**Product:** a six-rotor electric drone that sprays crops

**Who and why**
- Spraying contractors with small, wet or terraced fields that tractors cannot enter. Today they carry knapsacks.

**Volume and cost**
- 300 a year.
- Ex-works cost of 2,500 US dollars or less, without battery packs.

**Must do**
- Carry 20 litres (20 kg) of spray liquid.
- Take off at 50 kg or less.
- Have a peak lift of at least 1.8 times the loaded weight, for gusts.
- Fly 10 minutes with a full load and land with a fifth of the charge left.
- Spray at least 2 L/min at 3 bar over a strip 3 m wide, from 1.5 m above the crop.
- Stop dripping when spraying stops.
- Let one person in gloves put the next 20 litres on board in 2 minutes, without tools.

**Size**
- No more than 2.8 m across the turning propellers.
- Travels on a truck bed 2.0 m wide. The propellers may come off for this.

**Use**
- Flies from a level pad at the field's edge.
- Survives a level landing at full load that puts three times its weight on the ground.
- Works in spray mist, dust and rinse water, at 0 to 40 °C.

**Must fit**
- Runs at 44.4 V on the packs our dealers stock: 22.2 V, 16 Ah, 160 × 82 × 64 mm, 1.95 kg each.
- Takes common spray tips with a 15 mm flange.

**Who makes it**
- A small machine shop that also moulds plastics.
- It neither stocks nor cuts carbon fibre.
- Its injection moulds have no slanting cores.

# The design

**What six rotors must lift**

I start with weight. My dry budget is 21 kg with packs, but the pieces as I size them add up to nearer 24.1 kg, so I work with the heavier figure. With 20 kg of liquid that makes 44.1 kg, or 433 N, and 72 N a rotor in hover. A gust on top of full thrust could load one arm harder, so I lay the arms out for 170 N.

The truck bed and the flying time settle the propellers between them. If I use the whole 2.8 m, I can have 880 mm propellers with the motors 960 mm from the middle. With the propellers off, the 94 mm motors then span 2,014 mm, so the aircraft fits the truck bed only one way round, and its arms grow longer and heavier. If I shrink to 630 mm propellers, hover power rises by about a quarter, since it goes as one over the diameter, and the flight falls short of 10 minutes. I choose 780 mm propellers on an 850 mm radius. Neighbouring discs clear each other by 850 − 780 = 70 mm. The span is 2,480 mm turning and 1,794 mm with the propellers off.

Such a propeller should need about 2.75 N m at 3,020 rpm to lift 72 N. A motor with an 18 mm stator is rated at 3.0 N m, and loaded hover would use about 90% of that, which leaves little for a hot day. So I take a stator 22 mm tall, with magnets to match. The rating grows with the height, to 3.0 × 22 / 18 = 3.67 N m. Hover then uses 75% of it, and makes (2.75 / 3.67)² = 56% of the heat that the motor is rated for. The six taller motors cost 0.7 kg. The speed controllers are set to hold the current to 70 A without cutting out, a peak of 5.6 N m, to spare the arms. Thrust follows torque, so the peak gives 72 × 5.6 / 2.75 = 147 N, about twice the loaded weight. I buy the wound stator and the magnet ring; the shop turns the base, bell and shaft. Two 12 × 24 × 6 mm bearings carry the rotor, and 170 N of thrust is about a ninth of one bearing's static rating.

Hover takes 6 × 2.75 N m × 316 rad/s = 5.2 kW at the shafts, or about 138 A at 44.4 V with losses. Two packs in series would last under 7 minutes to a fifth of charge, even with the lower weight. Six packs add 3.9 kg and bring hover torque to 3.0 N m, for flying time that nobody asks for. Four packs, two strings of two, give 32 Ah: 0.8 × 32 / 138 h = 11 minutes, even if the tank never emptied.

**Arms and hub**

Folding arms are the obvious choice for transport. But the aircraft already fits the truck bed with its propellers off, and six hinges that each carry over 100 N m would eat into the cost. The arms stay fixed.

Each arm is 30 × 1.5 mm tube in 6061. Carbon would be lighter, but the shop does not keep it. From the end of the root sleeve to the motor is 628 mm, so the root sees 170 × 0.628 = 107 N m. Over a section modulus of 912 mm³ that is 117 MPa, against a yield of about 275. A 25 mm tube would also carry it, but its 22 mm bore would not pass the power plug, which measures 22.6 mm over its corners. I want the leads inside the arm, away from the spray, and their plug has to be drawn through it. So nothing may cross the bore: short pins at the root and a short screw at the motor key the tube within its wall.

For the hub, one 4 mm plate would weigh as much as two of 2 mm. Across the 100 mm flat behind an arm its modulus is only 267 mm³, and the root moment would stress it past 400 MPa. Two plates with 40 mm between them take the same moment as a pull in one and a push in the other, about 2.7 kN each. They are laser-cut 6061. Milled sockets and split clamps join them, and the main electronics sit between them. A 170 mm hatch under the packs reaches the board and the arm plugs.

Each speed controller is screwed to the finned lid of its motor mount, in the rotor's wash, rather than in the crowded hub.

**A tank that leaves by the front**

I first think of filling the tank in place. There are only 60 mm between its cap and the hub, too little for a can or a funnel, and longer legs would cost weight. So the tank comes out. It stands on two cross tubes, held by floor grooves and hook-and-loop straps. To change it, you open the straps, unplug a valved coupling, lift the tank 4 mm and slide it forward. It clears the legs by 4 mm a side and, while lifted, the pump's controller by 3 mm.

The tank is HDPE, rotationally moulded with a 3 mm wall. At 300 a year and this cost aim, a blow mould is hard to pay back. Two beads round the sides and floor stiffen the flat walls.

The cradle is drawn tube, sawn and drilled in jigs, and joined by turned tees with spring pins and bolts. That needs no welding, and a bent tube can be replaced. In the hard landing each corner pushes up with 3 × 433 / 4 = 325 N. With the legs and the tank pressing down further in, a 12 × 2 mm cross tube sees 44 N m at its middle: 44,000 / 136 = 323 MPa. That would bend 6061, so skids, cross tubes and legs are 7075, which yields near 500 MPa. Foam sleeves soften the touch.

**Getting the liquid out evenly**

A separate boom would spread the nozzles at will, but it adds weight and parts. Instead I hang four nozzles under motors that are already there: both sides and both front ones. Each tip passes 0.6 L/min at 3 bar, 2.4 L/min in all, so a tank lasts 8.3 minutes. One bought 12 V diaphragm pump gives 3.5 L/min, with a bypass at 6 bar. It hangs on the left rail, and a small converter feeds it.

Each nozzle has a spring-loaded valve that shuts below about 0.3 bar. Its branch slopes at 45°, and our moulds cannot draw a core that way. So the branch is moulded first, with its passages closed; the body is moulded over it, and both passages are then drilled through. A slot in the quick cap takes the tip's flats, so that the fan lies across the flight once the cap is locked.

An 8 mm hose runs to three tees under the hub, and 6 mm hoses are tied beneath the arms.

**Putting it together**

Motors, mounts and arms are built as units. Each arm slides into the hub until its notch meets a pin, which sets both depth and turn. The upper clamps and upper plate close over the arms. The cradle is pinned and bolted on its own and gets its pump. Then the hub is screwed to its legs, and nozzles, hoses, tank, packs and, last, the propellers follow.

**Check against the brief**

- 20 litres: met; the tank holds about 21 L to the brim.
- 50 kg at take-off: about 44 kg by estimate; to be weighed.
- Lift of 1.8 times the weight: about 2 by estimate; to be tested on a thrust stand.
- 10 minutes: about 11 by estimate; to be tested.
- 2 L/min: 2.4 by the tips' rating; to be measured. The 3 m strip is to be tested: across the flight the nozzles stand 425, 850 and 425 mm apart. In still air their fans, 4.3 m wide at 1.5 m, overlap, but in the rotors' wash the middle may come out thin; the front nozzles must then move closer together.
- Dripping: the valves should stop it; to be tested.
- Next 20 litres on board: no tools, met; 2 minutes in gloves to be timed, with a full tank, which may bulge into its 4 mm a side. If it jams, its beads must be made deeper.
- Span and truck bed: met, at 2,480 and 1,794 mm.
- Hard landing: by calculation the cross tubes hold, at 323 MPa, and so do the skids at their pin holes, at 325 N × 87 mm / 89 mm³ = 318 MPa, both against 500. The legs, which bend with the cross tubes, are still to be worked out, and the whole cradle is to be drop-tested. On one skid alone, that skid's load doubles and may bend a tube.
- 44.4 V, the dealers' packs and 15 mm tips: met; 2 × 22.2 = 44.4 V, the 325 mm tray takes two 160 mm packs end to end, and the quick cap's seat is 15.4 mm wide.
- Mist, dust and heat: to be tested. The hub is open at its edges, so its board must be lacquered after soldering, with the contacts masked, which isn't in the model yet. The motor bearings have a rubber seal on both sides.
- Cost: not costed; quotes and shop hours have to be added up against the 2,500 dollars before release. Fixed arms, sawn tube, laser-cut plates and the rotationally moulded tank serve it.

Two safety matters must also be settled before release, since either could bring a loaded aircraft down on someone. The tank in the model has no baffle, so safety from surging is missed. I still have to work out one that is moulded in or passes the 92 mm filler, stays put, keeps clear of the suction line and leaves room for 20 litres, and then to fly it with the tank part full. The motors' margin for a hot day is so far only a sum: a motor with its propeller must lift a sixth of the weighed, loaded aircraft in air at 40 °C until its temperature settles, without overheating.

I accept some other weak spots. The tees clear the ground by 10 mm, so the level pad is a real condition. Taking the propellers off means 24 screws.

design.py (build123d, millimetres) builds the pieces and their assembly, and ends with product, the parts list, where each made piece names the folder of its shop programs. Its other words: bodies: what moves as one, the first standing still; joins: how the copies of a body hold; joints: a tree, each at 0 in the pose drawn; holds_by: the pair that keeps a setting, or hand, or load; stops: copies that meet at the end of a range; springs: their two ends; cables: drawn only; order: each copy with the way it comes from, and how far; show: about six seconds of the product at work; comes_out: pulls right out; carries: the load of its use; yearly: how many are made in a year; spec: the ratings, loads, sizes and flows of such a product; drives: what moves each axis; tools: tool points with their payload; balances: it walks, flies, swims or balances. Part 1 of 4:

FILE: design.py
"""Six-rotor crop sprayer with a 20 litre tank, one diaphragm pump and four nozzles."""

import math

from build123d import *


# ---------------------------------------------------------------- layout
ARMS = range(6)
ARM_STEP = 60
ARM_Z = 448
MOTOR_R = 850
BLADE_ANGLES = (107, 141, 10, 2, 109, 55)
NOZZLE_TURN = {0: 0, 3: 0, 4: 2 * ARM_STEP, 5: ARM_STEP}  # arm: how far the nozzle's inlet is turned from the way to the hub, so that every fan lies across the flight
LEAD_IN = 0.5
PITCH = {3: 0.5, 4: 0.7, 5: 0.8, 6: 1}
CLEAR = {3: 3.4, 4: 4.5, 5: 5.5}
COUNTERSINK_D = 6.8  # for ISO 10642 M3
G_D, G_PITCH = 9.728, 0.907  # G1/8 pipe thread, ISO 228

# ---------------------------------------------------------------- hub
HUB_FLATS = 372
HUB_CORNER = 20
HUB_GAP = 40
PLATE_T = 2
HUB_FLOOR = ARM_Z - HUB_GAP / 2
HUB_UNDER = HUB_FLOOR - PLATE_T
HUB_CEILING = ARM_Z + HUB_GAP / 2
HUB_TOP = HUB_CEILING + PLATE_T
WINDOW_D, WINDOW_R, TOP_WINDOW_R = 16, 125, 140  # drains and cable ways
WINDOW_GROMMET = (21, 12, 2)  # in each window that a lead passes: flange, bore, flange thickness
HATCH_D = 170  # board, flight controller and arm plugs come out through it
POST_D = 12
POST_SPIGOT_D, POST_SPIGOT_H, POST_HOLE = 7.3, 1.7, 7.5  # a post stands in the lower plate by its spigot
CLAMP_PIN_HOLE = 4.2  # a clamp half stands in its plate by its pin
SOCKET_R = 184  # the outer face of an arm socket
SOCKET_L, SOCKET_W, SOCKET_CORNER = 40, 52, 3
SOCKET_SCREWS_X = (-6, -34)
SOCKET_SLEEVE = 38
WAIST_L, WAIST_CORNER = 16, 6.5
BOLT_Y = 20.5
SOCKET_THREAD = 9.5
CLAMP_R, CLAMP_T, CLAMP_SPLIT = 108, 12, 0.6  # inner split clamp
CLAMP_SCREW_Y, CLAMP_THREAD = 12, 7  # holds the lower half while the arm goes in

# ---------------------------------------------------------------- arms and motor mounts
ARM_D, ARM_WALL = 30, 1.5
ARM_BORE = ARM_D + 0.2
ARM_START = 100
BUSH_BORE, BUSH_L, BUSH_FLANGE = 24.5, 12, 1.5  # keeps the leads from the tube's sawn end
ARM_PIN_D, ARM_PIN_L, ARM_PIN_SEAT, ARM_KEY_HOLE = 4, 8, 3.98, 4.1  # pins and screws that key the tube end within its wall, and leave its bore to the leads
ARM_PIN_TIP = ARM_D / 2 - ARM_WALL + 0.1
SLEEVE_D = 35
LUG_W, LUG_L, LUG_DROP, LUG_BLEND = 14, 10, 28.5, 6.5
PINCH_DROP = 23.5
KEY_SCREW_L = 6
KEEL_DROP = ARM_D / 2 - ARM_WALL + KEY_SCREW_L
SLIT_W, SLIT_SAW_D, SLIT_DROP, SLIT_RUN = 1.5, 50, 35, 12
POD_D, POD_H, POD_BLEND = 70, 36, 6.5
POD_NECK_W, POD_NECK_X, POD_END_X = 38, 42, 90
POD_STOP_X, POD_KEY_X, POD_WAY_D = 38, 50, 25
POD_ROOM_D, POD_DECK, POD_BOSS_D = 64, 4, 9
POD_EYE_D = 21  # room for the motor shaft's end screw and washer
LID_D, LID_PLAY, LID_T, LID_SCREW_R, LID_THREAD = 67, 0.2, 3, 28, 6.5
FIN_H, FIN_GROOVES = 4, ((6, 12), (16, 22), (26, 32), (49, 63))  # the lid is the speed controller's heat sink: diameters of the grooves between its fins
ESC_D, ESC_H, ESC_NOTCH_D, ESC_NOTCH_R = 62, 16, 21, 33.5
ESC_SCREW_R, ESC_THREAD, ESC_GLAND, ESC_GLAND_X = 20.5, 6, (8, 14, 4), -24
ARM_END = MOTOR_R - POD_STOP_X

# ---------------------------------------------------------------- motor; heights count from the mount's deck
MOTOR_D, MOTOR_H = 94, 38
MOTOR_SCREW_R = 20  # four M4 on a 40 mm circle
PILOT_D, PILOT_H, PILOT_RECESS = 30, 2, 2.1
BASE_D, BASE_T = 92, 2.5
BASE_BOSS_D, BASE_BOSS_H, BASE_COLLAR_D = 49, 6, 36
VENTS, BASE_VENT_D, BASE_VENT_R = 6, 14, 35
PHASE_X, PHASE_SLOT = 28, (16, 5)  # way for the three phase leads
MOTOR_BEARING = (12, 24, 6, 15.8)  # 6901-2RS, with a rubber seal on both sides: bore, outside, width, inner ring
LIP_D, LIP_T = 21, 1.5
STATOR_D, STATOR_BORE, STATOR_Z, STATOR_H, STATOR_SLOTS = 84, 32, 7, 22, 36
COIL_R, COIL_END = (26.5, 40), 3.5
TOOTH_W = 3
AIR_GAP, MAGNET_T, POLES, RING_D = 0.4, 1.8, 42, 91.5
BELL_BORE = RING_D + 0.1
BELL_SKIRT_Z, BELL_SEAT_Z, BELL_ROOF_Z, BELL_TOP_Z, BELL_BEVEL = 3.5, 29.5, 33.5, 35.5, 2.5
BELL_HUB_D, BELL_ROOM_D = 32, 88
BELL_VENT_R, BELL_VENT_W, BELL_VENT_ARC = 22, 7, 26
SHAFT_SEAT_D, SHAFT_HEAD_D, SHAFT_HEAD_H = 14, 17, 1.5
SHAFT_DRAW, SHAFT_THREAD, SHAFT_WASHER = 0.3, 10, (15, 5.3, 1)  # the shaft ends inside the lower bearing, so that its screw clamps the inner rings
SHAFT_PRESS, JOURNAL_PLAY, PILOT_PLAY, SEAT_LEAD, RIM_LEAD = 0.04, 0.01, 0.05, (0.3, 0.8), 0.3
BEARING_PRESS = 0.02  # N7, which grips up to 90 C; the bearings have C3 clearance, and retaining compound holds them beyond that
SHAFT_HEAD_ROOM, BEARING_SEAT_D, SPACER_D = SHAFT_HEAD_D + 0.2, MOTOR_BEARING[1] - BEARING_PRESS, MOTOR_BEARING[1] - 0.1
INNER_SPACER_D, INNER_SPACER_BORE, SPACER_COLLAR_D, SPACER_COLLAR_H = 15, 12.1, LIP_D - 0.4, 2.5  # its collar keeps it in line until the shaft is in
TUBE_TOP_Z = STATOR_Z + STATOR_H
UPPER_BEARING_Z = TUBE_TOP_Z - LIP_T - MOTOR_BEARING[2]
SPACER_Z = MOTOR_BEARING[2] - PILOT_H
SPACER_L = UPPER_BEARING_Z - SPACER_Z

# ---------------------------------------------------------------- propeller
PROP_D = 780
PROP_HUB_D, PROP_HUB_H, PROP_PILOT_D, PILOT_ROOT, PROP_SCREW_R = 36, 8, 10, 0.8, 11.5
PROP_WASHER_D, PROP_WASHER_T = 32, 2
SHAFT_Z = (SHAFT_DRAW - PILOT_H, TUBE_TOP_Z - LIP_T, MOTOR_H + PROP_HUB_H - 1)  # tail, shoulder, top
BLADE = (  # radius, chord, thickness, angle, rise
    (8, 28, 7, 0, 0), (26, 27, 7, 3, 0), (48, 31, 6.5, 10, 0), (78, 50, 6, 15, 0), (115, 62, 5.5, 15, 0), (170, 61, 5, 12, 0.5),
    (235, 51, 4, 9.5, 1.5), (300, 38, 3, 8, 3), (350, 26, 2, 7, 4), (378, 17, 1.5, 6, 4.5), (PROP_D / 2, 9, 1, 6, 5))

# ---------------------------------------------------------------- cradle
LEG_X, LEG_Y = 135, 118
SKID_X, SKID_L = 238, 560
TUBE_D, TUBE_WALL = 12, 2
LOWER_LEG_WALL, LOWER_LEG_TOP = 0.9, 238
THIN_D, THIN_WALL = 10, 1.5
LEG_BOLTS_Z = (155, 223)
UPPER_LEG_FOOT = 143
RAIL_Z = 333
FOAM_D, FOAM_BORE, FOAM_L, FOAM_Y = 38, 11.5, 155, 130
SKID_Z = FOAM_D / 2
TUBE_PLAY, TEE_WALL, TEE_FLOOR, TEE_PIN_D = 0.1, 2, 1.5, 3
FOOT_TEE = (TUBE_D, 61, 16)  # tube, length from the run's axis, place of the branch's pin or bolt
SKID_TEE = (TUBE_D, 28, 19)
RAIL_TEE = (THIN_D, 24, 16)
LEG_SOCKET_H, LEG_SOCKET_DEPTH, LEG_SOCKET_BOLT = 34, 20, 9

# ---------------------------------------------------------------- tank
TANK_W, TANK_H = 246, 316
TANK_L, TANK_WALL = 312, 3  # 21 litres to the brim
TANK_CORNER, TANK_HEEL, TANK_SHOULDER, SHOULDER_ARC = 40, 20, 65, 86
TANK_ROOF = TANK_H - TANK_SHOULDER * (1 - math.sin(math.radians(SHOULDER_ARC)))
SADDLE_R, SADDLE_DEPTH = 7, 3  # two grooves in its floor sit on the cross tubes
HOOP_Y, HOOP_R, HOOP_DEPTH, HOOP_BLEND = 40, 12, 9, 7  # two beads round sides and floor keep them from bulging
TANK_Z = SKID_Z + TUBE_D / 2 - SADDLE_DEPTH
NECK_D, NECK_H, NECK_BLEND = 98, 23, 2.5
NECK_MAJOR, NECK_PITCH, NECK_TURNS, NECK_CREST, NECK_FLANK, NECK_THREAD_DROP = 103.6, 6, 2, 2, 15, 17
NECK_TOP = TANK_H + NECK_H
CAP_D, CAP_SKIRT_D, CAP_H, CAP_WALL, CAP_RIBS, CAP_RIM = 114, 109, 25, 3, 30, 1.5
CAP_MINOR, CAP_MAJOR, CAP_GROOVE, CAP_THREAD_LAG, CAP_RELIEF = 99.4, 104.4, 2.6, 0.4, 5  # the threads overlap by 2.1 mm a side
CAP_GASKET_D, CAP_GASKET_T, CAP_GASKET_GAP, CAP_GASKET_W = CAP_MINOR + 0.6, 2, 1.6, 7  # pressed into the cap
CAP_TOP, CAP_TURNS = TANK_Z + NECK_TOP + CAP_GASKET_GAP + CAP_WALL, NECK_TURNS + 1
CAP_THREAD_Z = CAP_THREAD_LAG - CAP_WALL - CAP_GASKET_GAP - NECK_THREAD_DROP - NECK_PITCH  # where the groove begins, outside the mouth
CAP_RELIEF_D, CAP_RELIEF_Z, CAP_RELIEF_BEVEL = CAP_MAJOR + 0.2, -CAP_WALL - CAP_GASKET_T - CAP_RELIEF, 30  # the bevel blunts the thread's end
PORT_Y, PORT_HOLE = 78, 18  # the suction line has its own port behind the filler
COUPLING_THREAD, COUPLING_PITCH, COUPLING_STUD = 17.46, 1.058, 12  # 11/16-24 UNEF, as on panel-mounted quick couplings
COUPLING_D, COUPLING_H, COUPLING_FLATS, COUPLING_NUT_H, COUPLING_BORE = 19, 22, 21, 4, 6.4
COUPLING_GASKET, COUPLING_GASKET_GAP = (24, COUPLING_THREAD, 1.5), 1.25
NIPPLE_D, NIPPLE_L, NIPPLE_AXIS = 12, 14, 10
BREATHER_D, BREATHER_L, BREATHER_ANGLE, BREATHER_HOLE = 9, 24, 40, 6
BREATHER_NECK, BREATHER_BARB = 6.6, 7.6  # its neck seals in the hole, and its barb catches behind the wall
STRAINER_D, STRAINER_H, STRAINER_LIFT = 30, 18, 2
STRAP_W, STRAP_T, STRAP_LAP = 20, 1.5, 55
TANK_STRAP_Z, BUCKLE_X, BUCKLE_W, BUCKLE_WIRE = 253, -20, 12, 2.5

# ---------------------------------------------------------------- pump; heights count from its motor's face
PUMP_X, PUMP_Y, PUMP_Z = -176, -50, 349
PUMP_MOTOR_D, PUMP_MOTOR_L, PUMP_CAP_D, PUMP_CAP_H = 46, 60, 52, 14
ARMATURE_D, ARMATURE_L, PUMP_SHAFT_D = 27, 40, 5
PUMP_HEAD_D, PUMP_HEAD_H, PUMP_SEAMS, PUMP_BOLT_R, BYPASS_D = 50, 38, (13, 19), 20, 18
PUMP_PORT_D, PUMP_PORT_Y, PUMP_PORT_Z, PUMP_PORT_THREAD, PUMP_WAY_D = 16, 27, 28, 8.5, 6  # G1/8
PUMP_FOOT_T, GROMMET_D, GROMMET_L = 2, 12, 10
PUMP_FEET, PUMP_FEET_EDGE = (66, 36), 8
BRACKET_T, BRACKET_BOLT_Y = 3, 14
BRACKET_X = -LEG_X - THIN_D / 2 - BRACKET_T - PUMP_X  # the face that the pump stands on
BARB_AXIS, BARB_BODY, BARB_L, ELBOW_AXIS, ELBOW_REACH, ELBOW_RISE = 6.6, 11, 18, 15, 23.5, 20

# ---------------------------------------------------------------- nozzle; depths count from the mount's lid
STUB_DROP, STUB_X = 20, (-13, 50)
HANGER_X, HANGER_T, HANGER_W = 7.5, 10, 24
HANGER_FLANGE, HANGER_BLEND, HANGER_SCREW_Y = (42, 4), 2.1, 17
EYE_D, EYE_X, EYE_BOLT_X, EYE_BOSS_D, EYE_BOSS_W = 20, (-13, 7), -3, 8, 24
INLET_DROP, INLET_D, INLET_X, INLET_BORE, INLET_THREAD = 45, 12, (-20, 40), 5, 7
WEB_T, WEB_W = 4, 16
RIBS, RIB_T, RIB_H = ((-5.5, STUB_DROP), (4, STUB_DROP), (-3.5, INLET_DROP)), 3.5, 5.8  # x and upper end of each
STEM_D, STEM_BORE, STEM_TOP, STEM_END = 19, 11.6, 58, 107
BRANCH_DROP, BRANCH_ANGLE, BRANCH_D = 56, 45, 10
VALVE_D, VALVE_START, VALVE_FACE = 24, 34, 43  # along the branch
VALVE_PITCH, VALVE_NOSE_D, VALVE_NOSE_L, VALVE_CAP_THREAD = 1, 22.6, 2.5, 8.2  # M24 x 1
VALVE_ROOM_D, VALVE_ROOM_H, VALVE_SEAT_D, FEED_OFFSET = 18, 7, 6.5, -6.5
PASSAGES, PASSAGE_DRILL = ((FEED_OFFSET, 3.5, -1), (0, 3, 12.5)), 8  # into the room round the seat, and out through the seat: offset, bore, start
COLLAR_START, BRANCH_SEAM, ROOT_WALL, ROOT_END = (-7, 6.5), 23, 2, 3  # the roots' closed ends keep the body's melt out of the passages
VALVE_CAP_D, VALVE_CAP_NOSE_D, VALVE_CAP_END, VALVE_CAP_WALL = 29, 20, 54, 2.5
MEMBRANE_D, MEMBRANE_T, MEMBRANE_GAP, VALVE_LIFT = 22.5, 1, 0.8, 0.6
PLUNGER_D, PLUNGER_T, PLUNGER_NOSE_D, PLUNGER_NOSE_T, PLUNGER_STEM_D = 14.2, 2.7, 11, 1.5, 5
BAYONET_DROP, BAYONET_D, BAYONET_TURN, SLOT_DRAFT = 100.5, 4, 40, 1
DETENT, DETENT_X, RAMP_RISE = 0.3, 1.2, 0.6
QUICK_CAP_D, QUICK_CAP_NOSE_D, QUICK_CAP_TOP, QUICK_CAP_END = 27, 19, 93, 117
WING_SPAN, WING_H, WING_T, WING_DROP = 42, 15, 3, 102  # the wings lie fore and aft
QUICK_CAP_TURN = 90 - BAYONET_TURN / 2  # locked
TIP_FLANGE_D, TIP_FLANGE_T, TIP_D, TIP_FLATS, TIP_END = 15, 2.5, 10, 8, 125  # the usual flanged spray tip, whose flats lie along its fan
SCREEN_D, SCREEN_L, SCREEN_FLANGE_T, SEAL_T, SEAL_GAP, BEAD_D, BEAD_H = 9, 24, 1.5, 3, 2.4, 14.6, 1.5
SEAL_D, SEAL_BORE = STEM_D + 0.6, SCREEN_D - 0.2
SCREEN_DROP = STEM_END + SEAL_GAP + SCREEN_FLANGE_T
LEDGE_DROP = SCREEN_DROP + TIP_FLANGE_T
SPRING_L = VALVE_CAP_END - VALVE_CAP_WALL - VALVE_FACE - MEMBRANE_T - PLUNGER_T
PLUNGER_L = PLUNGER_T + SPRING_L - VALVE_LIFT
SPRING_D, SPRING_WIRE, SPRING_COILS, SPRING_FREE = 8, 0.6, 2.5, 8.5  # 4.1 N: the valve opens at 0.3 bar

# ---------------------------------------------------------------- hoses
MAIN_HOSE, BRANCH_HOSE, SUCTION_HOSE = (8, 5), (6, 4), (12, 8)  # outside, bore
HOSE_TEE_D, HOSE_TEE_REACH, HOSE_TEE_DEPTH, HOSE_TEE_LUG = 14, 22, 14, 11
HOSE_TEE_X, HOSE_TEE_Y = 54, -60
HOSE_TEE_Z = HUB_UNDER - HOSE_TEE_D / 2
FITTING_L, FITTING_DEPTH = 19, 15
TIE_W, TIE_T, TIE_HEAD, TIE_TAIL = 4.8, 1.3, 5.6, 15
TIES_R = {0: (280, 625), 3: (280, 660), 4: (280, 685), 5: (280, 685)}
HOSE_DROP = (ARM_D + BRANCH_HOSE[0]) / 2
HOSE_SAG, HOSE_LOOP_R = 10, 100

# ---------------------------------------------------------------- electrics
PACK = (160, 82, 64)
PACK_X, PACK_Y, PACK_EDGE = 82, 59, 6
PAD, PAD_HOLE, PAD_CORNER = (290, 194, 3), 11, 8  # seals all round the hatch
TRAY, TRAY_SLOT = (2 * PACK_X + PACK[0] + 1, 198, 2), (90, 26)  # covers the hatch, and keeps the screw heads from the packs
TRAY_LIP, TRAY_BEND = 14, 3  # a lip at each end stops the packs
HARNESS_SEAL, HARNESS_SEAL_CORNER = (104, 34, 3), 6  # shuts the tray's slot round the battery leads
PACK_DIVIDER = (2 * PACK_X - PACK[0], 70, 40)  # between the two packs of a row
PACK_Z = HUB_TOP + PAD[2] + TRAY[2]
PACK_TOP = PACK_Z + PACK[2]
PACK_STRAP_X, STRAP_SLOT, STRAP_EYE = 68, (24, 3), 10
PACK_SPACER = (STRAP_W, 2 * PACK_Y - PACK[1], 50)  # under each strap, between the rows
STRAP_SLOT_Y = PACK_Y + PACK[1] / 2 + STRAP_T / 2
XT90 = PLUG_W, PLUG_H, PLUG_L, PLUG_NOSE, PLUG_GRIP = 21, 10.5, 22, 10, 14
QS8 = PACK_PLUG_W, PACK_PLUG_H, PACK_PLUG_L, PACK_PLUG_NOSE, PACK_PLUG_GRIP = 32, 14, 30, 12, 20
PLUG_POLE, PACK_PLUG_POLE = 5.45, 8
PLUG_WALL, PLUG_PRESS = 1, 0.02
PACK_PLUGS = ((-133, -1), (-41, 1), (13, 1), (95, -1))  # x, and the row that each lies on
PACK_PLUG_Y, HARNESS_X, HARNESS_KNEE = 44, -27, 33
FRONT_LEADS = ((31, 22, 61), (38, 53, 67))  # a front socket's inner and outer lead: its straight run, and where it turns up
STRING_LEADS = ((0, -1, 61), (3, -1, 57), (1, 1, 51), (2, 1, 50))  # the four leads down to the board: pack, pole, rise
LINKS = ((0, 1, PACK_TOP + 53), (3, 2, PACK_TOP + 45))  # the front and the rear pack of each string, and the height of the link between them
FUSE = (14, 10, 48)  # a MIDI fuse in its sleeve
BALANCE_PLUG, BALANCE_X, BALANCE_Y = (18, 5, 16), (-46, -22), 112
BOARD_D, BOARD_T, BOARD_LIFT, DECK_LIFT = 132, 2, 8, 12  # distribution board
STANDOFFS = [(x, y) for x in (-36, 36) for y in (-21, 21)]
BOARD_TOP = HUB_FLOOR + BOARD_LIFT + BOARD_T
BOARD_SOCKET_R, BOARD_PIN_R, TERMINAL_X, OUTLET_R, OUTLET_POLE = 44, 40, 27, 57, 2.5
SPARE_OUTLET, PUMP_OUTLET, CONTROL_OUTLET = 30, 150, 270
TERMINAL_HOLE, SOCKET_HOLE, WIRE_HOLE, SENSE_X = 5.7, 3.8, 1.8, 8
SMALL_PLUG, SMALL_NOSE, SMALL_GRIP = (5.2, 10.2, 9), 6, 7  # XT30
DECK, DECK_WINDOW = (84, 54, 2), (9, 24)
AUTOPILOT, AUTOPILOT_CORNER, AUTOPILOT_PAD_T = (32, 46, 16), 3, 2
AUTOPILOT_Z = BOARD_TOP + DECK_LIFT + DECK[2] + AUTOPILOT_PAD_T
RECEIVER, RECEIVER_Y = (44, 26, 14), 162
LAMP, LAMP_Y = (24, 10, 32), -180
MAST_AT, MAST_D, MAST_THREAD = (124, 130), 8, 9.5
ANTENNA_D, ANTENNA_H, ANTENNA_TOP, ANTENNA_SOCKET = 54, 11, 546, 6
MAST_L = ANTENNA_TOP - ANTENNA_H + ANTENNA_SOCKET - HUB_FLOOR
DRIVER, DRIVER_CORNER, DRIVER_Y, DRIVER_Z = (28, 84, 1.6), 1, 47, 340  # pump controller
CASE, CASE_WALL, CASE_CORNER, DRIVER_LIFT, DRIVER_TIE_Y = (32, 90, 24), 1.5, 2, 4, 28  # it is potted in a tube, which carries its heat away
DRIVER_PAD_Y, POWER_PADS_X, SIGNAL_PAD_X = 38.5, (-9, -3), 7
SPARE_PLUG, SPARE_AT, SPARE_COIL_D, SPARE_COIL_Z = (8, 5, 40), (166, 92, 110), 30, 266
PACK_LEAD, ARM_LEAD, PHASE_LEAD, PUMP_LEAD, SIGNAL_LEAD = 6, 5, 3, 3, 2.5  # 8, 10, 14 and 16 AWG silicone wire; servo lead
ARM_LEAD_DROP, SIGNAL_DROP, SIGNAL_Z, PUMP_LOOP_Z = 7, 4.5, 461, 258

UP = (Align.CENTER, Align.CENTER, Align.MIN)
DOWN = (Align.CENTER, Align.CENTER, Align.MAX)
TO_X, TO_Y, FLIP = Rot(0, 90, 0), Rot(-90, 0, 0), Rot(180, 0, 0)  # they turn a piece's z to +x, to +y and downward
TO_BACK_X, TO_BACK_Y = Rot(0, -90, 0), Rot(90, 0, 0)


# ================================================================ helpers
def polar(radius, degrees):
    return radius * math.cos(math.radians(degrees)), radius * math.sin(math.radians(degrees))


def half_section(*points):
    """A sketch of (radius, z) points, to be revolved about Z."""
    with BuildSketch(Plane.XZ) as sketch:
        Polygon(*points, align=None)
    return sketch.sketch


def tapped_hole(d, depth):
    """A blind thread down from the current locations, over three pitches of tap drill."""
    Cylinder(d / 2, depth, align=DOWN, mode=Mode.SUBTRACT)
    Cylinder((d - PITCH[d]) / 2, depth + 3 * PITCH[d], align=DOWN, mode=Mode.SUBTRACT)


def drill_point(d, depth):
    with BuildPart() as drill:
        revolve(half_section((0, 0), (d / 2, 0), (d / 2, -depth), (0, -depth - 0.3 * d)), Axis.Z)
    return drill.part


def circles_of(part, radius):
    return part.edges().filter_by(GeomType.CIRCLE).filter_by(lambda e: abs(e.radius - radius) < 1e-4)


def belt(wheels, grow=0.0):
    """The area inside a band drawn tight round circles (x, y, radius), given anticlockwise."""
    wheels = [(Vector(x, y), r + grow) for x, y, r in wheels]
    normals = []
    for (a, ra), (b, rb) in zip(wheels, wheels[1:] + wheels[:1]):
        normals.append(math.degrees(math.atan2((b - a).Y, (b - a).X) - math.acos((ra - rb) / (b - a).length)))
    with BuildSketch() as sketch:
        with BuildLine():
            for k, (centre, r) in enumerate(wheels):
                start, wrap = normals[k - 1], (normals[k] - normals[k - 1]) % 360
                ThreePointArc(*[centre + Vector(polar(r, start + wrap * f)) for f in (0, 0.5, 1)])
                following, r_next = wheels[(k + 1) % len(wheels)]
                Line(centre + Vector(polar(r, normals[k])), following + Vector(polar(r_next, normals[k])))
        make_face()
    return sketch.sketch


def way(corners, radius):
    """(point, direction) along straight runs whose corners are bent to radius, or as widely as the runs allow; True marks the middle of a bend."""
    points = [Vector(c) for c in corners]
    runs = [b - a for a, b in zip(points, points[1:])]
    spread = [0, *(math.tan(math.radians(a.get_angle(b)) / 2) for a, b in zip(runs, runs[1:])), 0]
    stations = [(points[0], runs[0].normalized(), False)]
    for k in range(1, len(points) - 1):
        if spread[k] < 1e-4:
            continue
        r = min(radius, runs[k - 1].length / (spread[k - 1] + spread[k]), runs[k].length / (spread[k] + spread[k + 1]))
        before, after = runs[k - 1].normalized(), runs[k].normalized()
        middle = points[k] + (after - before).normalized() * r * (math.hypot(1, spread[k]) - 1)
        stations += [(points[k] - before * r * spread[k], before, False), (middle, (before + after).normalized(), True), (points[k] + after * r * spread[k], after, False)]
    stations.append((points[-1], runs[-1].normalized(), False))
    return [s for k, s in enumerate(stations) if k == 0 or (s[0] - stations[k - 1][0]).length > 0.01]


def make_hose(corners, size, radius):
    stations = way(corners, radius)
    with BuildPart() as hose:
        with BuildLine() as path:
            for k in range(1, len(stations)):
                if stations[k][2]:
                    ThreePointArc(stations[k - 1][0], stations[k][0], stations[k + 1][0])
                elif not stations[k - 1][2]:
                    Line(stations[k - 1][0], stations[k][0])
        with BuildSketch(Plane(stations[0][0], z_dir=stations[0][1])):
            Circle(size[0] / 2)
            Circle(size[1] / 2, mode=Mode.SUBTRACT)
        sweep(path=path.wire())
    return hose.part


def make_tube(d, wall, start, end, holes_x=(), holes_y=(), lead_in=0):
    """A tube along Z, drilled across X and across Y at (z, diameter), with a lead-in on both ends."""
    with BuildPart() as tube:
        with BuildSketch(Plane.XY.offset(start)):
            Circle(d / 2)
            Circle(d / 2 - wall, mode=Mode.SUBTRACT)
        extrude(amount=end - start)
        if lead_in:
            chamfer(circles_of(tube, d / 2), lead_in)
        for turn, holes in ((TO_X, holes_x), (TO_Y, holes_y)):
            for z, size in holes:
                with Locations(Pos(0, 0, z) * turn):
                    Cylinder(size / 2, 2 * d, mode=Mode.SUBTRACT)
    return tube.part


def make_ring(outside, bore, height):
    return make_tube(outside, (outside - bore) / 2, 0, height)


def make_block(size, corner):
    with BuildPart() as block:
        with BuildSketch():
            RectangleRounded(size[0], size[1], corner)
        extrude(amount=size[2])
    return block.part


# ================================================================ where things stand
def on_arm(k, r=0, across=0, up=0):
    return Rot(0, 0, ARM_STEP * k) * Pos(r, across, ARM_Z + up)


def on_pod(k):
    """The motor's axis at the arm's height, with x towards the hub."""
    return on_arm(k, MOTOR_R) * Rot(0, 0, 180)


def on_motor(k, z=0):
    return on_pod(k) * Pos(0, 0, POD_H / 2 + z)


def on_rotor(k, z=0):
    return Pos(on_motor(k, z).position) * Rot(0, 0, BLADE_ANGLES[k])


def on_lid(k, x=0, y=0, drop=0):
    return on_pod(k) * Pos(x, y, -POD_H / 2 - drop)


def on_nozzle(k, x=0, y=0, drop=0):
    """Under the lid, with x along the nozzle's inlet and its fan."""
    return on_lid(k) * Rot(0, 0, NOZZLE_TURN[k]) * Pos(x, y, -drop)


BRANCH = Pos(0, 0, -BRANCH_DROP) * Rot(0, 90 + BRANCH_ANGLE, 0)  # z along the anti-drip valve, x to its lower side


def on_branch(k, along):
    return on_nozzle(k) * BRANCH * Pos(0, 0, along)


def on_pump(x=0, y=0, z=0):
    return Pos(PUMP_X + x, PUMP_Y + y, PUMP_Z + z)


PUMP_SEAT = Pos(BRACKET_X, 0, RAIL_Z - PUMP_Z) * Plane.YZ.location  # the middle of the pump's feet, with z towards the rail
PUMP_PORTS = [Pos(0, side * PUMP_PORT_Y, PUMP_PORT_Z) * turn for side, turn in ((-1, TO_BACK_Y), (1, TO_Y))]  # inlet, outlet


def on_bracket(x=0, y=0, z=0):
    return on_pump() * PUMP_SEAT * Pos(x, y, z)


def on_port(z=0):
    return Pos(0, PORT_Y, TANK_Z + TANK_ROOF + z)


def on_pack_plug(x, row):
    return Pos(x, row * PACK_PLUG_Y, PACK_TOP) * Rot(0, 0, -90 * row) * Pos(-PACK_PLUG_L, 0, 0)


def xy(place):
    return place.position.X, place.position.Y


def at(place, x=0, y=0, z=0):
    return (place * Pos(x, y, z)).position


def pole(n, side, x):
    """A point on the line of one pole of pack n's plug, x from the back of its socket."""
    return at(on_pack_plug(*PACK_PLUGS[n]), x, side * PACK_PLUG_POLE, PACK_PLUG_H / 2)


def arch(n, side, top):
    """From the back of a harness socket: a rear lead turns up, a front one runs low to the middle."""
    x, row = PACK_PLUGS[n]
    if row > 0:
        back = pole(n, side, -21)
        return [pole(n, side, 0), back, Vector(back.X, back.Y, top)]
    back, aside, ahead = FRONT_LEADS[side * x < 0]
    return [pole(n, side, 0), pole(n, side, -back), Vector(HARNESS_X + math.copysign(aside, x), -ahead, PACK_TOP + HARNESS_KNEE)]


def on_link(front, rear, top):
    """The place of the fuse in the middle of a series link, with z to the rear."""
    start, end = arch(front, 1, top)[-1], arch(rear, -1, top)[-1]
    along = (end - start).normalized()
    return Plane((start + end) / 2 - along * FUSE[2] / 2, along.cross(Vector(0, 0, 1)), along).location


SOCKET_SCREWS = [xy(on_arm(k, SOCKET_R + x, y)) for k in ARMS for x in SOCKET_SCREWS_X for y in (-BOLT_Y, BOLT_Y)]
CLAMP_BOLTS = [xy(on_arm(k, CLAMP_R, y)) for k in ARMS for y in (-BOLT_Y, BOLT_Y)]
CLAMP_SCREWS = [xy(on_arm(k, CLAMP_R, -CLAMP_SCREW_Y)) for k in ARMS]
LEAD_WINDOWS = [polar(WINDOW_R, SPARE_OUTLET), (0, WINDOW_R), polar(WINDOW_R, PUMP_OUTLET)]
PAD_HOLES = [(x, y) for x, y in CLAMP_BOLTS if abs(y) < PAD[1] / 2]
TERMINALS = [(x, y) for x in (-TERMINAL_X, TERMINAL_X) for y in (-PLUG_POLE, PLUG_POLE)]
LEGS = [(x, y) for y in (-LEG_Y, LEG_Y) for x in (-LEG_X, LEG_X)]
SKID_JOINTS = [(x, y) for y in (-LEG_Y, LEG_Y) for x in (-SKID_X, SKID_X)]
MOTOR_SCREWS = [polar(MOTOR_SCREW_R, a) for a in range(0, 360, 90)]
BASE_VENTS = [polar(BASE_VENT_R, (n + 0.5) * 360 / VENTS) for n in range(VENTS)]
PROP_SCREWS = [polar(PROP_SCREW_R, a) for a in range(45, 360, 90)]
LID_SCREWS = [polar(LID_SCREW_R, a) for a in range(45, 360, 90)]
HANGER_SCREWS = [(HANGER_X + HANGER_T / 2, y) for y in (-HANGER_SCREW_Y, HANGER_SCREW_Y)]
HANGER_HOLES = [xy(Rot(0, 0, turn) * Pos(x, y)) for turn in sorted(set(NOZZLE_TURN.values())) for x, y in HANGER_SCREWS]
ESC_SCREWS = [polar(ESC_SCREW_R, a) for a in range(90, 360, 120)]
PUMP_SCREWS = [xy(place) for place in GridLocations(*PUMP_FEET, 2, 2)]
BRACKET_BOLTS = [(-BRACKET_BOLT_Y, 0), (BRACKET_BOLT_Y, 0)]
HOSE_TEE_SCREWS = [(0, HOSE_TEE_Y - HOSE_TEE_LUG), *[(x, HOSE_TEE_Y + HOSE_TEE_LUG) for x in (-HOSE_TEE_X, HOSE_TEE_X)]]
PACKS = [(math.copysign(PACK_X, x), row * PACK_Y) for x, row in PACK_PLUGS]
BREATHER = Pos(0, TANK_SHOULDER - TANK_L / 2, TANK_H - TANK_SHOULDER) * Rot(BREATHER_ANGLE, 0, 0) * Pos(0, 0, TANK_SHOULDER)
PUMP_SOCKET = Rot(0, 0, PUMP_OUTLET) * Pos(OUTLET_R, 0, BOARD_TOP)
DRIVER_CASE = Pos(-LEG_X + THIN_D / 2, DRIVER_Y, DRIVER_Z) * TO_X  # the back of the pump controller's case


# ================================================================ hub
def hub_outline():
    with BuildSketch() as outline:
        RegularPolygon(HUB_FLATS / 2, 12, major_radius=False, rotation=15)
        fillet(outline.vertices(), HUB_CORNER)
        with Locations(*SOCKET_SCREWS):
            Circle(CLEAR[4] / 2, mode=Mode.SUBTRACT)
        with Locations(*CLAMP_BOLTS):
            Circle(CLEAR[5] / 2, mode=Mode.SUBTRACT)
        with PolarLocations(CLAMP_R, len(ARMS)):
            Circle(CLAMP_PIN_HOLE / 2, mode=Mode.SUBTRACT)
    return outline.sketch


def make_lower_plate():
    with BuildPart() as plate:
        extrude(hub_outline(), PLATE_T)
        with PolarLocations(WINDOW_R, 6, ARM_STEP / 2):
            Hole(WINDOW_D / 2)
        with Locations(*LEGS):
            Hole(POST_HOLE / 2)
        with Locations(*STANDOFFS, *HOSE_TEE_SCREWS, *CLAMP_SCREWS):
            Hole(CLEAR[3] / 2)
        with Locations(MAST_AT):
            Hole(CLEAR[4] / 2)
    return plate.part


def make_upper_plate():
    with BuildPart() as plate:
        extrude(hub_outline(), PLATE_T)
        with BuildSketch():
            Circle(HATCH_D / 2)
            with Locations((0, TOP_WINDOW_R)):
                Circle(WINDOW_D / 2)
            for y in (STRAP_SLOT_Y, STRAP_SLOT_Y + STRAP_EYE):
                with GridLocations(2 * PACK_STRAP_X, 2 * y, 2, 2):
                    SlotOverall(*STRAP_SLOT)
        extrude(amount=PLATE_T, mode=Mode.SUBTRACT)
        with Locations(*LEGS):
            Hole(CLEAR[5] / 2)
        with Locations(MAST_AT):
            Hole(MAST_D / 2 + 0.1)
    return plate.part


def make_window_grommet():
    outside, bore, flange = WINDOW_GROMMET
    with BuildPart() as grommet:
        with Locations((0, 0, -flange), (0, 0, PLATE_T)):
            Cylinder(outside / 2, flange, align=UP)
        fillet(grommet.edges(), 0.4 * flange)
        Cylinder(WINDOW_D / 2, PLATE_T, align=UP)
        Hole(bore / 2)
    return grommet.part


def sleeve_outline():
    with BuildSketch() as outline:
        Circle(SLEEVE_D / 2)
        Rectangle(LUG_W, LUG_DROP, align=(Align.CENTER, Align.MAX))
        fillet(outline.vertices().filter_by_position(Axis.Y, 1 - LUG_DROP, -1), LUG_BLEND)
        fillet(outline.vertices().group_by(Axis.Y)[0], 2)
    return outline.sketch


def add_sleeve(start, end, stop):
    """A pinch sleeve along X for the 30 mm arm tube, bored from its end to stop."""
    extrude(Plane.YZ.offset(start) * sleeve_outline(), end - start)
    with Locations((start, 0, -KEEL_DROP)):
        Box(end - start - LUG_L, SLEEVE_D, LUG_DROP, align=(Align.MIN, Align.CENTER, Align.MAX), mode=Mode.SUBTRACT)
    with Locations(Pos(end, 0, 0) * TO_X):
        Cylinder(ARM_BORE / 2, end - stop, align=DOWN, mode=Mode.SUBTRACT)
        Cone(ARM_BORE / 2 - LEAD_IN, ARM_BORE / 2 + LEAD_IN, 2 * LEAD_IN, align=DOWN, mode=Mode.SUBTRACT)
    with Locations(Pos(end - LUG_L / 2, 0, -PINCH_DROP) * TO_Y):
        Cylinder(4 / 2, LUG_W, mode=Mode.SUBTRACT)  # M4 in the far jaw
        Cylinder(CLEAR[4] / 2, LUG_W, align=UP, mode=Mode.SUBTRACT)
    with BuildSketch(Plane.XZ) as slit:
        SlotCenterPoint((end, -SLIT_DROP), (end - SLIT_RUN, -SLIT_DROP), SLIT_SAW_D)
    extrude(slit.sketch, SLIT_W / 2, both=True, mode=Mode.SUBTRACT)


def socket_outline():
    with BuildSketch() as outline:
        RectangleRounded(SOCKET_L, SOCKET_W, SOCKET_CORNER, align=(Align.MAX, Align.CENTER))
        with Locations((-SOCKET_L / 2, (SLEEVE_D + SOCKET_W) / 2), (-SOCKET_L / 2, -(SLEEVE_D + SOCKET_W) / 2)):
            RectangleRounded(WAIST_L, SOCKET_W, WAIST_CORNER, mode=Mode.SUBTRACT)
    return outline.sketch


def make_arm_socket():
    with BuildPart() as socket:
        extrude(socket_outline(), HUB_GAP / 2, both=True)
        add_sleeve(0, SOCKET_SLEEVE, -SOCKET_L)
        for side in (Rot(0, 0, 0), FLIP):
            with Locations(*[side * Pos(x, y, HUB_GAP / 2) for x in SOCKET_SCREWS_X for y in (-BOLT_Y, BOLT_Y)]):
                tapped_hole(4, SOCKET_THREAD)
    return socket.part


def clamp_outline():
    with BuildSketch(Plane.YZ) as outline:
        with Locations((0, CLAMP_SPLIT / 2)):
            Rectangle(SOCKET_W, (HUB_GAP - CLAMP_SPLIT) / 2, align=(Align.CENTER, Align.MIN))
        Circle(ARM_D / 2, mode=Mode.SUBTRACT)
        fillet(outline.vertices(), 1)
    return outline.sketch


def make_clamp_half():
    with BuildPart() as clamp:
        extrude(clamp_outline(), CLAMP_T / 2, both=True)
        with Locations(*[side * Pos(0, 0, CLAMP_T / 2) for side in (TO_X, TO_BACK_X)]):
            Cone(ARM_D / 2 - LEAD_IN, ARM_D / 2 + LEAD_IN, 2 * LEAD_IN, align=DOWN, mode=Mode.SUBTRACT)
        with Locations((0, -BOLT_Y), (0, BOLT_Y)):
            Hole(CLEAR[5] / 2)
        Hole(ARM_PIN_SEAT / 2)  # the pin stands out into the tube's wall and into the plate
        with Locations((0, CLAMP_SCREW_Y, HUB_GAP / 2)):
            tapped_hole(3, CLAMP_THREAD)
    return clamp.part


def make_hub_post():
    with BuildPart() as post:
        Cylinder(POST_D / 2, HUB_GAP, align=UP)
        chamfer(post.edges().filter_by(GeomType.CIRCLE), LEAD_IN)
        Cylinder(POST_SPIGOT_D / 2, POST_SPIGOT_H, align=DOWN)
        chamfer(post.edges().group_by(Axis.Z)[0], RIM_LEAD)
        Hole(CLEAR[5] / 2)
    return post.part


# ================================================================ arm and motor mount
def make_arm():
    """The notch under its root slides up to the lower clamp's pin, which sets its depth and its turn; the upper clamp's pin then locks it."""
    with BuildPart() as arm:
        add(make_tube(*TUBES["arm"]))
        with Locations((0, 0, CLAMP_R)):
            Box(ARM_D, ARM_KEY_HOLE, CLAMP_R - ARM_START, align=(Align.MIN, Align.CENTER, Align.MAX), mode=Mode.SUBTRACT)
    return arm.part


def make_cable_bush():
    with BuildPart() as bush:
        Cylinder(ARM_D / 2 - ARM_WALL + 0.02, BUSH_L, align=UP)
        Cylinder(ARM_D / 2 - 0.25, BUSH_FLANGE, align=DOWN)
        Hole(BUSH_BORE / 2)
        fillet(circles_of(bush, BUSH_BORE / 2), 0.8)
    return bush.part


def pod_outline():
    with BuildSketch() as outline:
        Circle(POD_D / 2)
        Rectangle(POD_NECK_X, POD_NECK_W, align=(Align.MIN, Align.CENTER))
        fillet(outline.vertices().filter_by_position(Axis.X, 1, POD_NECK_X - 1), POD_BLEND)
    return outline.sketch


def pod_room():
    with BuildSketch() as room:
        Circle(POD_ROOM_D / 2)
        with PolarLocations(LID_SCREW_R + POD_BOSS_D, 4, 45):
            SlotCenterToCenter(2 * POD_BOSS_D, POD_BOSS_D, mode=Mode.SUBTRACT)
        offset(amount=-POD_BLEND)
        offset(amount=POD_BLEND)  # leaves the cutter's radius beside each boss
    return room.sketch


def phase_slot():
    with BuildSketch() as slot:
        with Locations((PHASE_X, 0)):
            SlotOverall(*PHASE_SLOT, rotation=90)
    return slot.sketch


def make_motor_mount():
    with BuildPart() as mount:
        extrude(pod_outline(), POD_H / 2, both=True)
        add_sleeve(POD_NECK_X, POD_END_X, POD_STOP_X)
        with Locations((POD_KEY_X, 0)):
            Cylinder(4 / 2, KEEL_DROP, align=DOWN, mode=Mode.SUBTRACT)  # M4
        extrude(Pos(0, 0, -POD_H / 2) * pod_room(), POD_H - POD_DECK, mode=Mode.SUBTRACT)
        with Locations(TO_X):
            Cylinder(POD_WAY_D / 2, POD_STOP_X, align=UP, mode=Mode.SUBTRACT)
        with Locations((0, 0, -POD_H / 2)):
            Cylinder(LID_D / 2, LID_T, align=UP, mode=Mode.SUBTRACT)
        with Locations(*[Pos(x, y, LID_T - POD_H / 2) * FLIP for x, y in LID_SCREWS]):
            tapped_hole(3, LID_THREAD)
        with Locations((0, 0, POD_H / 2)):
            CounterBoreHole(POD_EYE_D / 2, PILOT_D / 2, PILOT_RECESS, POD_DECK)
            with Locations(*MOTOR_SCREWS):
                Hole(CLEAR[4] / 2, POD_DECK)
        chamfer(circles_of(mount, PILOT_D / 2).sort_by(Axis.Z)[-1], LEAD_IN)
        extrude(Pos(0, 0, POD_H / 2) * phase_slot(), -POD_DECK, mode=Mode.SUBTRACT)
    return mount.part


def make_mount_lid():
    with BuildPart() as lid:
        with Locations((0, 0, -FIN_H)):
            Cylinder((LID_D - LID_PLAY) / 2, FIN_H + LID_T, align=UP)
            for inner, outer in FIN_GROOVES:
                add(make_ring(outer, inner, FIN_H), mode=Mode.SUBTRACT)
        with Locations(*LID_SCREWS):
            Hole(CLEAR[3] / 2)
        with Locations(*HANGER_HOLES):
            Hole(3 / 2)  # M3
        with Locations(*[Pos(x, y, -FIN_H) * FLIP for x, y in ESC_SCREWS]):
            CounterSinkHole(CLEAR[3] / 2, COUNTERSINK_D / 2, counter_sink_angle=90)
    return lid.part


def make_speed_controller():
    """Its transistors sit on its base plate, which is screwed to the lid."""
    with BuildPart() as esc:
        Cylinder(ESC_D / 2, ESC_H, align=UP)
        with PolarLocations(ESC_NOTCH_R, 4, 45):
            Hole(ESC_NOTCH_D / 2)
        with Locations((ESC_GLAND_X, 0, ESC_H)):
            add(make_block(ESC_GLAND, 1))  # the phase leads leave here
        with Locations(*ESC_SCREWS):
            Cylinder(3 / 2, ESC_THREAD, align=UP, mode=Mode.SUBTRACT)
    return esc.part


# ================================================================ motor and propeller
def make_motor_base():
    pilot, seat = (PILOT_D - PILOT_PLAY) / 2, (STATOR_BORE - PILOT_PLAY) / 2
    with BuildPart() as base:
        revolve(half_section(
            (0, -PILOT_H), (pilot - LEAD_IN, -PILOT_H), (pilot, LEAD_IN - PILOT_H), (pilot, 0), (BASE_D / 2, 0), (BASE_D / 2, BASE_T),
            (BASE_BOSS_D / 2, BASE_T), (BASE_BOSS_D / 2, BASE_BOSS_H), (BASE_COLLAR_D / 2, BASE_BOSS_H), (BASE_COLLAR_D / 2, STATOR_Z),
            (seat, STATOR_Z), (seat, TUBE_TOP_Z - LEAD_IN), (seat - LEAD_IN, TUBE_TOP_Z), (0, TUBE_TOP_Z)), Axis.Z)
        with Locations(Pos(0, 0, -PILOT_H) * FLIP):
            CounterBoreHole(LIP_D / 2, BEARING_SEAT_D / 2, PILOT_H + TUBE_TOP_Z - LIP_T)  # seat for both bearings
        chamfer(circles_of(base, BEARING_SEAT_D / 2).sort_by(Axis.Z)[0], LEAD_IN)
        with Locations(*MOTOR_SCREWS):
            Cylinder(4 / 2, BASE_BOSS_H, align=UP, mode=Mode.SUBTRACT)  # M4
        with Locations(*BASE_VENTS):
            Hole(BASE_VENT_D / 2)
        extrude(phase_slot(), BASE_T, mode=Mode.SUBTRACT)
    return base.part


def make_bearing_spacer():
    return make_ring(SPACER_D, LIP_D, SPACER_L)


def make_inner_spacer():
    with BuildPart() as spacer:
        Cylinder(INNER_SPACER_D / 2, SPACER_L, align=UP)
        with Locations((0, 0, SPACER_L / 2)):
            Cylinder(SPACER_COLLAR_D / 2, SPACER_COLLAR_H)
        Hole(INNER_SPACER_BORE / 2)
    return spacer.part


def tooth_outline():
    with BuildSketch() as tooth:
        with Locations((COIL_R[0] - 2, 0)):
            Rectangle(STATOR_D / 2 - COIL_R[0] + 1, TOOTH_W, align=(Align.MIN, Align.CENTER))
        with Locations((COIL_R[1], 0)):
            Rectangle(STATOR_D / 2 - COIL_R[1], 5.5, align=(Align.MIN, Align.CENTER))
    return tooth.sketch


def make_stator_core():
    with BuildPart() as core:
        with BuildSketch():
            Circle(COIL_R[0])
            with PolarLocations(0, STATOR_SLOTS):
                add(tooth_outline())
            Circle(STATOR_D / 2, mode=Mode.INTERSECT)
            Circle(STATOR_BORE / 2, mode=Mode.SUBTRACT)
        extrude(amount=STATOR_H)
    return core.part


def make_stator_winding():
    with BuildPart() as winding:
        with BuildSketch(Plane.XY.offset(-COIL_END)):
            with PolarLocations(0, STATOR_SLOTS):
                Polygon((COIL_R[0] + 0.1, -2), (COIL_R[1] - 0.1, -3.2), (COIL_R[1] - 0.1, 3.2), (COIL_R[0] + 0.1, 2), align=None)
        extrude(amount=STATOR_H + 2 * COIL_END)
        with Locations((0, 0, -COIL_END)):
            add(make_ring(2 * COIL_R[0] + 6, 2 * COIL_R[0] - 1, COIL_END))  # links from coil to coil
        add(make_stator_core(), mode=Mode.SUBTRACT)
    return winding.part


def make_magnet_ring():
    face = STATOR_D / 2 + AIR_GAP
    with BuildPart() as ring:
        with BuildSketch():
            Circle(RING_D / 2)
            Circle(face + MAGNET_T, mode=Mode.SUBTRACT)
            with PolarLocations(face, POLES):
                Rectangle(MAGNET_T + 0.2, 5, align=(Align.MIN, Align.CENTER))
        extrude(amount=BELL_SEAT_Z - STATOR_Z + 0.5)
    return ring.part


def bell_vent():
    with BuildSketch() as vent:
        SlotArc(Edge.make_circle(BELL_VENT_R, start_angle=-BELL_VENT_ARC / 2, end_angle=BELL_VENT_ARC / 2), BELL_VENT_W)
    return vent.sketch


def make_motor_bell():
    with BuildPart() as bell:
        revolve(half_section(
            (BELL_BORE / 2, BELL_SKIRT_Z), (MOTOR_D / 2, BELL_SKIRT_Z), (MOTOR_D / 2, BELL_TOP_Z - BELL_BEVEL), (MOTOR_D / 2 - BELL_BEVEL, BELL_TOP_Z),
            (BELL_HUB_D / 2, BELL_TOP_Z), (BELL_HUB_D / 2, MOTOR_H), (0, MOTOR_H), (0, BELL_SEAT_Z), (BELL_HUB_D / 2, BELL_SEAT_Z),
            (BELL_HUB_D / 2, BELL_ROOF_Z), (BELL_ROOM_D / 2, BELL_ROOF_Z), (BELL_ROOM_D / 2, BELL_SEAT_Z), (BELL_BORE / 2, BELL_SEAT_Z)), Axis.Z)
        with Locations((0, 0, MOTOR_H)):
            CounterBoreHole(SHAFT_SEAT_D / 2, SHAFT_HEAD_ROOM / 2, SHAFT_HEAD_H)
        chamfer(circles_of(bell, BELL_BORE / 2).sort_by(Axis.Z)[0], RIM_LEAD)
        with Locations(*PROP_SCREWS):
            Hole(3 / 2)  # M3
        with BuildSketch(Plane.XY.offset(BELL_ROOF_Z)):
            with PolarLocations(0, VENTS):
                add(bell_vent())
        extrude(amount=BELL_TOP_Z - BELL_ROOF_Z, mode=Mode.SUBTRACT)
    return bell.part

def make_motor_shaft():
    journal, seat = (MOTOR_BEARING[0] - JOURNAL_PLAY) / 2, (SHAFT_SEAT_D + SHAFT_PRESS) / 2
    tail, shoulder, top = SHAFT_Z
    pilot = (PROP_PILOT_D - PILOT_PLAY) / 2
    with BuildPart() as shaft:
        revolve(half_section(
            (0, tail), (journal - LEAD_IN, tail), (journal, tail + LEAD_IN), (journal, shoulder), (seat - SEAT_LEAD[0], shoulder), (seat, shoulder + SEAT_LEAD[1]),
            (seat, MOTOR_H - SHAFT_HEAD_H), (SHAFT_HEAD_D / 2, MOTOR_H - SHAFT_HEAD_H), (SHAFT_HEAD_D / 2, MOTOR_H), (pilot, MOTOR_H),
            (pilot, top - LEAD_IN), (pilot - LEAD_IN, top), (0, top)), Axis.Z)
        fillet(circles_of(shaft, pilot).sort_by(Axis.Z)[0], PILOT_ROOT)
        with Locations(Pos(0, 0, tail) * FLIP):
            tapped_hole(5, SHAFT_THREAD)
    return shaft.part


def aerofoil(radius, chord, thickness, angle, rise, hand):
    """A cambered blade section across X, its nose to +y for hand = 1."""
    camber = 0.04 * chord * min(angle / 10, 1)
    place = Pos(radius, 0, PROP_HUB_H / 2 + rise) * Rot(hand * angle, 0, 0)

    def point(s, side):
        half = 1.3 * (thickness - 0.4) * math.sqrt(s) * (1 - s) + 0.2 * s
        return at(place, 0, hand * chord * (0.45 - s), camber * (4 * s * (1 - s) - 0.7) + side * half)

    stations = (1, 0.8, 0.55, 0.3, 0.12, 0.03)
    points = [point(s, 1) for s in stations] + [point(0, 1)] + [point(s, -1) for s in reversed(stations)]
    return Face(Wire([Edge.make_spline(points, parameters=list(range(len(points)))), Edge.make_line(points[-1], points[0])]))


def make_propeller(hand):
    with BuildPart() as blade:
        loft([aerofoil(*row, hand) for row in BLADE])
    with BuildPart() as propeller:
        Cylinder(PROP_HUB_D / 2, PROP_HUB_H, align=UP)
        with PolarLocations(0, 2):
            add(blade.part)
        with Locations(FLIP):
            CounterSinkHole(PROP_PILOT_D / 2, PROP_PILOT_D / 2 + 1, counter_sink_angle=90)
        with Locations(*PROP_SCREWS):
            Hole(3.2 / 2)
    return propeller.part


def make_propeller_washer():
    with BuildPart() as washer:
        Cylinder(PROP_WASHER_D / 2, PROP_WASHER_T, align=UP)
        Hole(PROP_PILOT_D / 2 + 0.25)
        with Locations(*PROP_SCREWS):
            Hole(CLEAR[3] / 2)
    return washer.part


# ================================================================ cradle
def tee_sizes(tube):
    """Diameters of head and shank, and the height of the branch's floor over the run's axis."""
    return tube + 3 * TEE_WALL, tube + 2 * TEE_WALL, tube / 2 + TEE_FLOOR


def make_tee(tube, reach, cross_z, cross_d):
    head, shank, floor = tee_sizes(tube)
    with BuildPart() as tee:
        revolve(half_section(
            (0, -head / 2), (head / 2 - TEE_WALL, -head / 2), (head / 2, TEE_WALL - head / 2), (head / 2, head / 2), (shank / 2, head / 2 + TEE_WALL),
            (shank / 2, reach - LEAD_IN), (shank / 2 - LEAD_IN, reach), (0, reach)), Axis.Z)
        with Locations((0, 0, reach)):
            Hole((tube + TUBE_PLAY) / 2, reach - floor)
        chamfer(circles_of(tee, (tube + TUBE_PLAY) / 2).sort_by(Axis.Z)[-1], LEAD_IN)
        with Locations(TO_X):
            Hole((tube + TUBE_PLAY) / 2)
        with Locations(TO_Y):
            Hole(TEE_PIN_D / 2)
        with Locations(Pos(0, 0, cross_z) * TO_Y):
            Hole(cross_d / 2)
    return tee.part


def make_foot_tee():
    return make_tee(*FOOT_TEE, CLEAR[3])


def make_skid_tee():
    return make_tee(*SKID_TEE, TEE_PIN_D)


def make_rail_tee():
    return make_tee(*RAIL_TEE, TEE_PIN_D)


def make_leg_socket():
    with BuildPart() as socket:
        Cylinder(tee_sizes(THIN_D)[1] / 2, LEG_SOCKET_H, align=UP)
        Cylinder((THIN_D + TUBE_PLAY) / 2, LEG_SOCKET_DEPTH, align=UP, mode=Mode.SUBTRACT)
        chamfer([*socket.edges().group_by(Axis.Z)[0], *socket.edges().group_by(Axis.Z)[-1]], LEAD_IN)
        Hole(5 / 2)  # M5
        with Locations(Pos(0, 0, LEG_SOCKET_BOLT) * TO_X):
            Hole(CLEAR[3] / 2)
    return socket.part


def both_ways(z, d):
    return [(-z, d), (z, d)]


LEG_SOCKET_Z = HUB_UNDER - LEG_SOCKET_H
CROSS_HALF, RAIL_HALF = SKID_X - tee_sizes(TUBE_D)[2], LEG_Y - tee_sizes(THIN_D)[2]
LEG_BOLT_HOLES = [(z, CLEAR[3]) for z in LEG_BOLTS_Z]
TUBES = {  # diameter, wall, from, to, holes across x, holes across y, lead-in; each stops on the floor of its seat
    "arm": (ARM_D, ARM_WALL, ARM_START, ARM_END, [(CLAMP_R, ARM_KEY_HOLE), (MOTOR_R - POD_KEY_X, ARM_KEY_HOLE)]),
    "skid": (TUBE_D, TUBE_WALL, -SKID_L / 2, SKID_L / 2, [], both_ways(LEG_Y, TEE_PIN_D), LEAD_IN),
    "cross_tube": (TUBE_D, TUBE_WALL, -CROSS_HALF, CROSS_HALF, both_ways(SKID_X - SKID_TEE[2], TEE_PIN_D), both_ways(LEG_X, TEE_PIN_D), LEAD_IN),
    "lower_leg": (TUBE_D, LOWER_LEG_WALL, SKID_Z + tee_sizes(TUBE_D)[2], LOWER_LEG_TOP, LEG_BOLT_HOLES, [(SKID_Z + FOOT_TEE[2], CLEAR[3])]),
    "upper_leg": (THIN_D, THIN_WALL, UPPER_LEG_FOOT, LEG_SOCKET_Z + LEG_SOCKET_DEPTH, [*LEG_BOLT_HOLES, (RAIL_Z, TEE_PIN_D), (LEG_SOCKET_Z + LEG_SOCKET_BOLT, CLEAR[3])], [], LEAD_IN),
    "side_rail": (THIN_D, THIN_WALL, -RAIL_HALF, RAIL_HALF, both_ways(LEG_Y - RAIL_TEE[2], TEE_PIN_D) + [(PUMP_Y + y, CLEAR[3]) for y in (-BRACKET_BOLT_Y, BRACKET_BOLT_Y)], []),
    "nozzle_stub": (TUBE_D, TUBE_WALL, *STUB_X, [], [(EYE_BOLT_X, CLEAR[3])]),
}


def make_skid():
    return make_tube(*TUBES["skid"])


def make_cross_tube():
    return make_tube(*TUBES["cross_tube"])


def make_lower_leg():
    return make_tube(*TUBES["lower_leg"])


def make_upper_leg():
    return make_tube(*TUBES["upper_leg"])


def make_side_rail():
    return make_tube(*TUBES["side_rail"])


def make_foot_sleeve():
    return make_ring(FOAM_D, FOAM_BORE, FOAM_L)  # stretched over the skid


# ================================================================ tank
def hoop(inset):
    """The room of one bead, down one side of the can, across its floor and up the other."""
    proud = HOOP_R - HOOP_DEPTH
    x = TANK_W / 2 + proud
    with BuildPart() as bead:
        with BuildLine(Plane.XZ) as path:
            FilletPolyline((-x, TANK_H), (-x, -proud), (x, -proud), (x, TANK_H), radius=TANK_HEEL + proud)
        with BuildSketch(Plane((-x, 0, TANK_H))) as section:
            Circle(HOOP_R + inset)
            with Locations((proud + inset - 0.2, 0)):
                Rectangle(2 * HOOP_R, 4 * HOOP_R, align=(Align.MAX, Align.CENTER))
            fillet([v for v in section.vertices() if 1 < abs(v.Y) < HOOP_R + inset], HOOP_BLEND - inset)
        sweep(path=path.wire())
    return bead.part
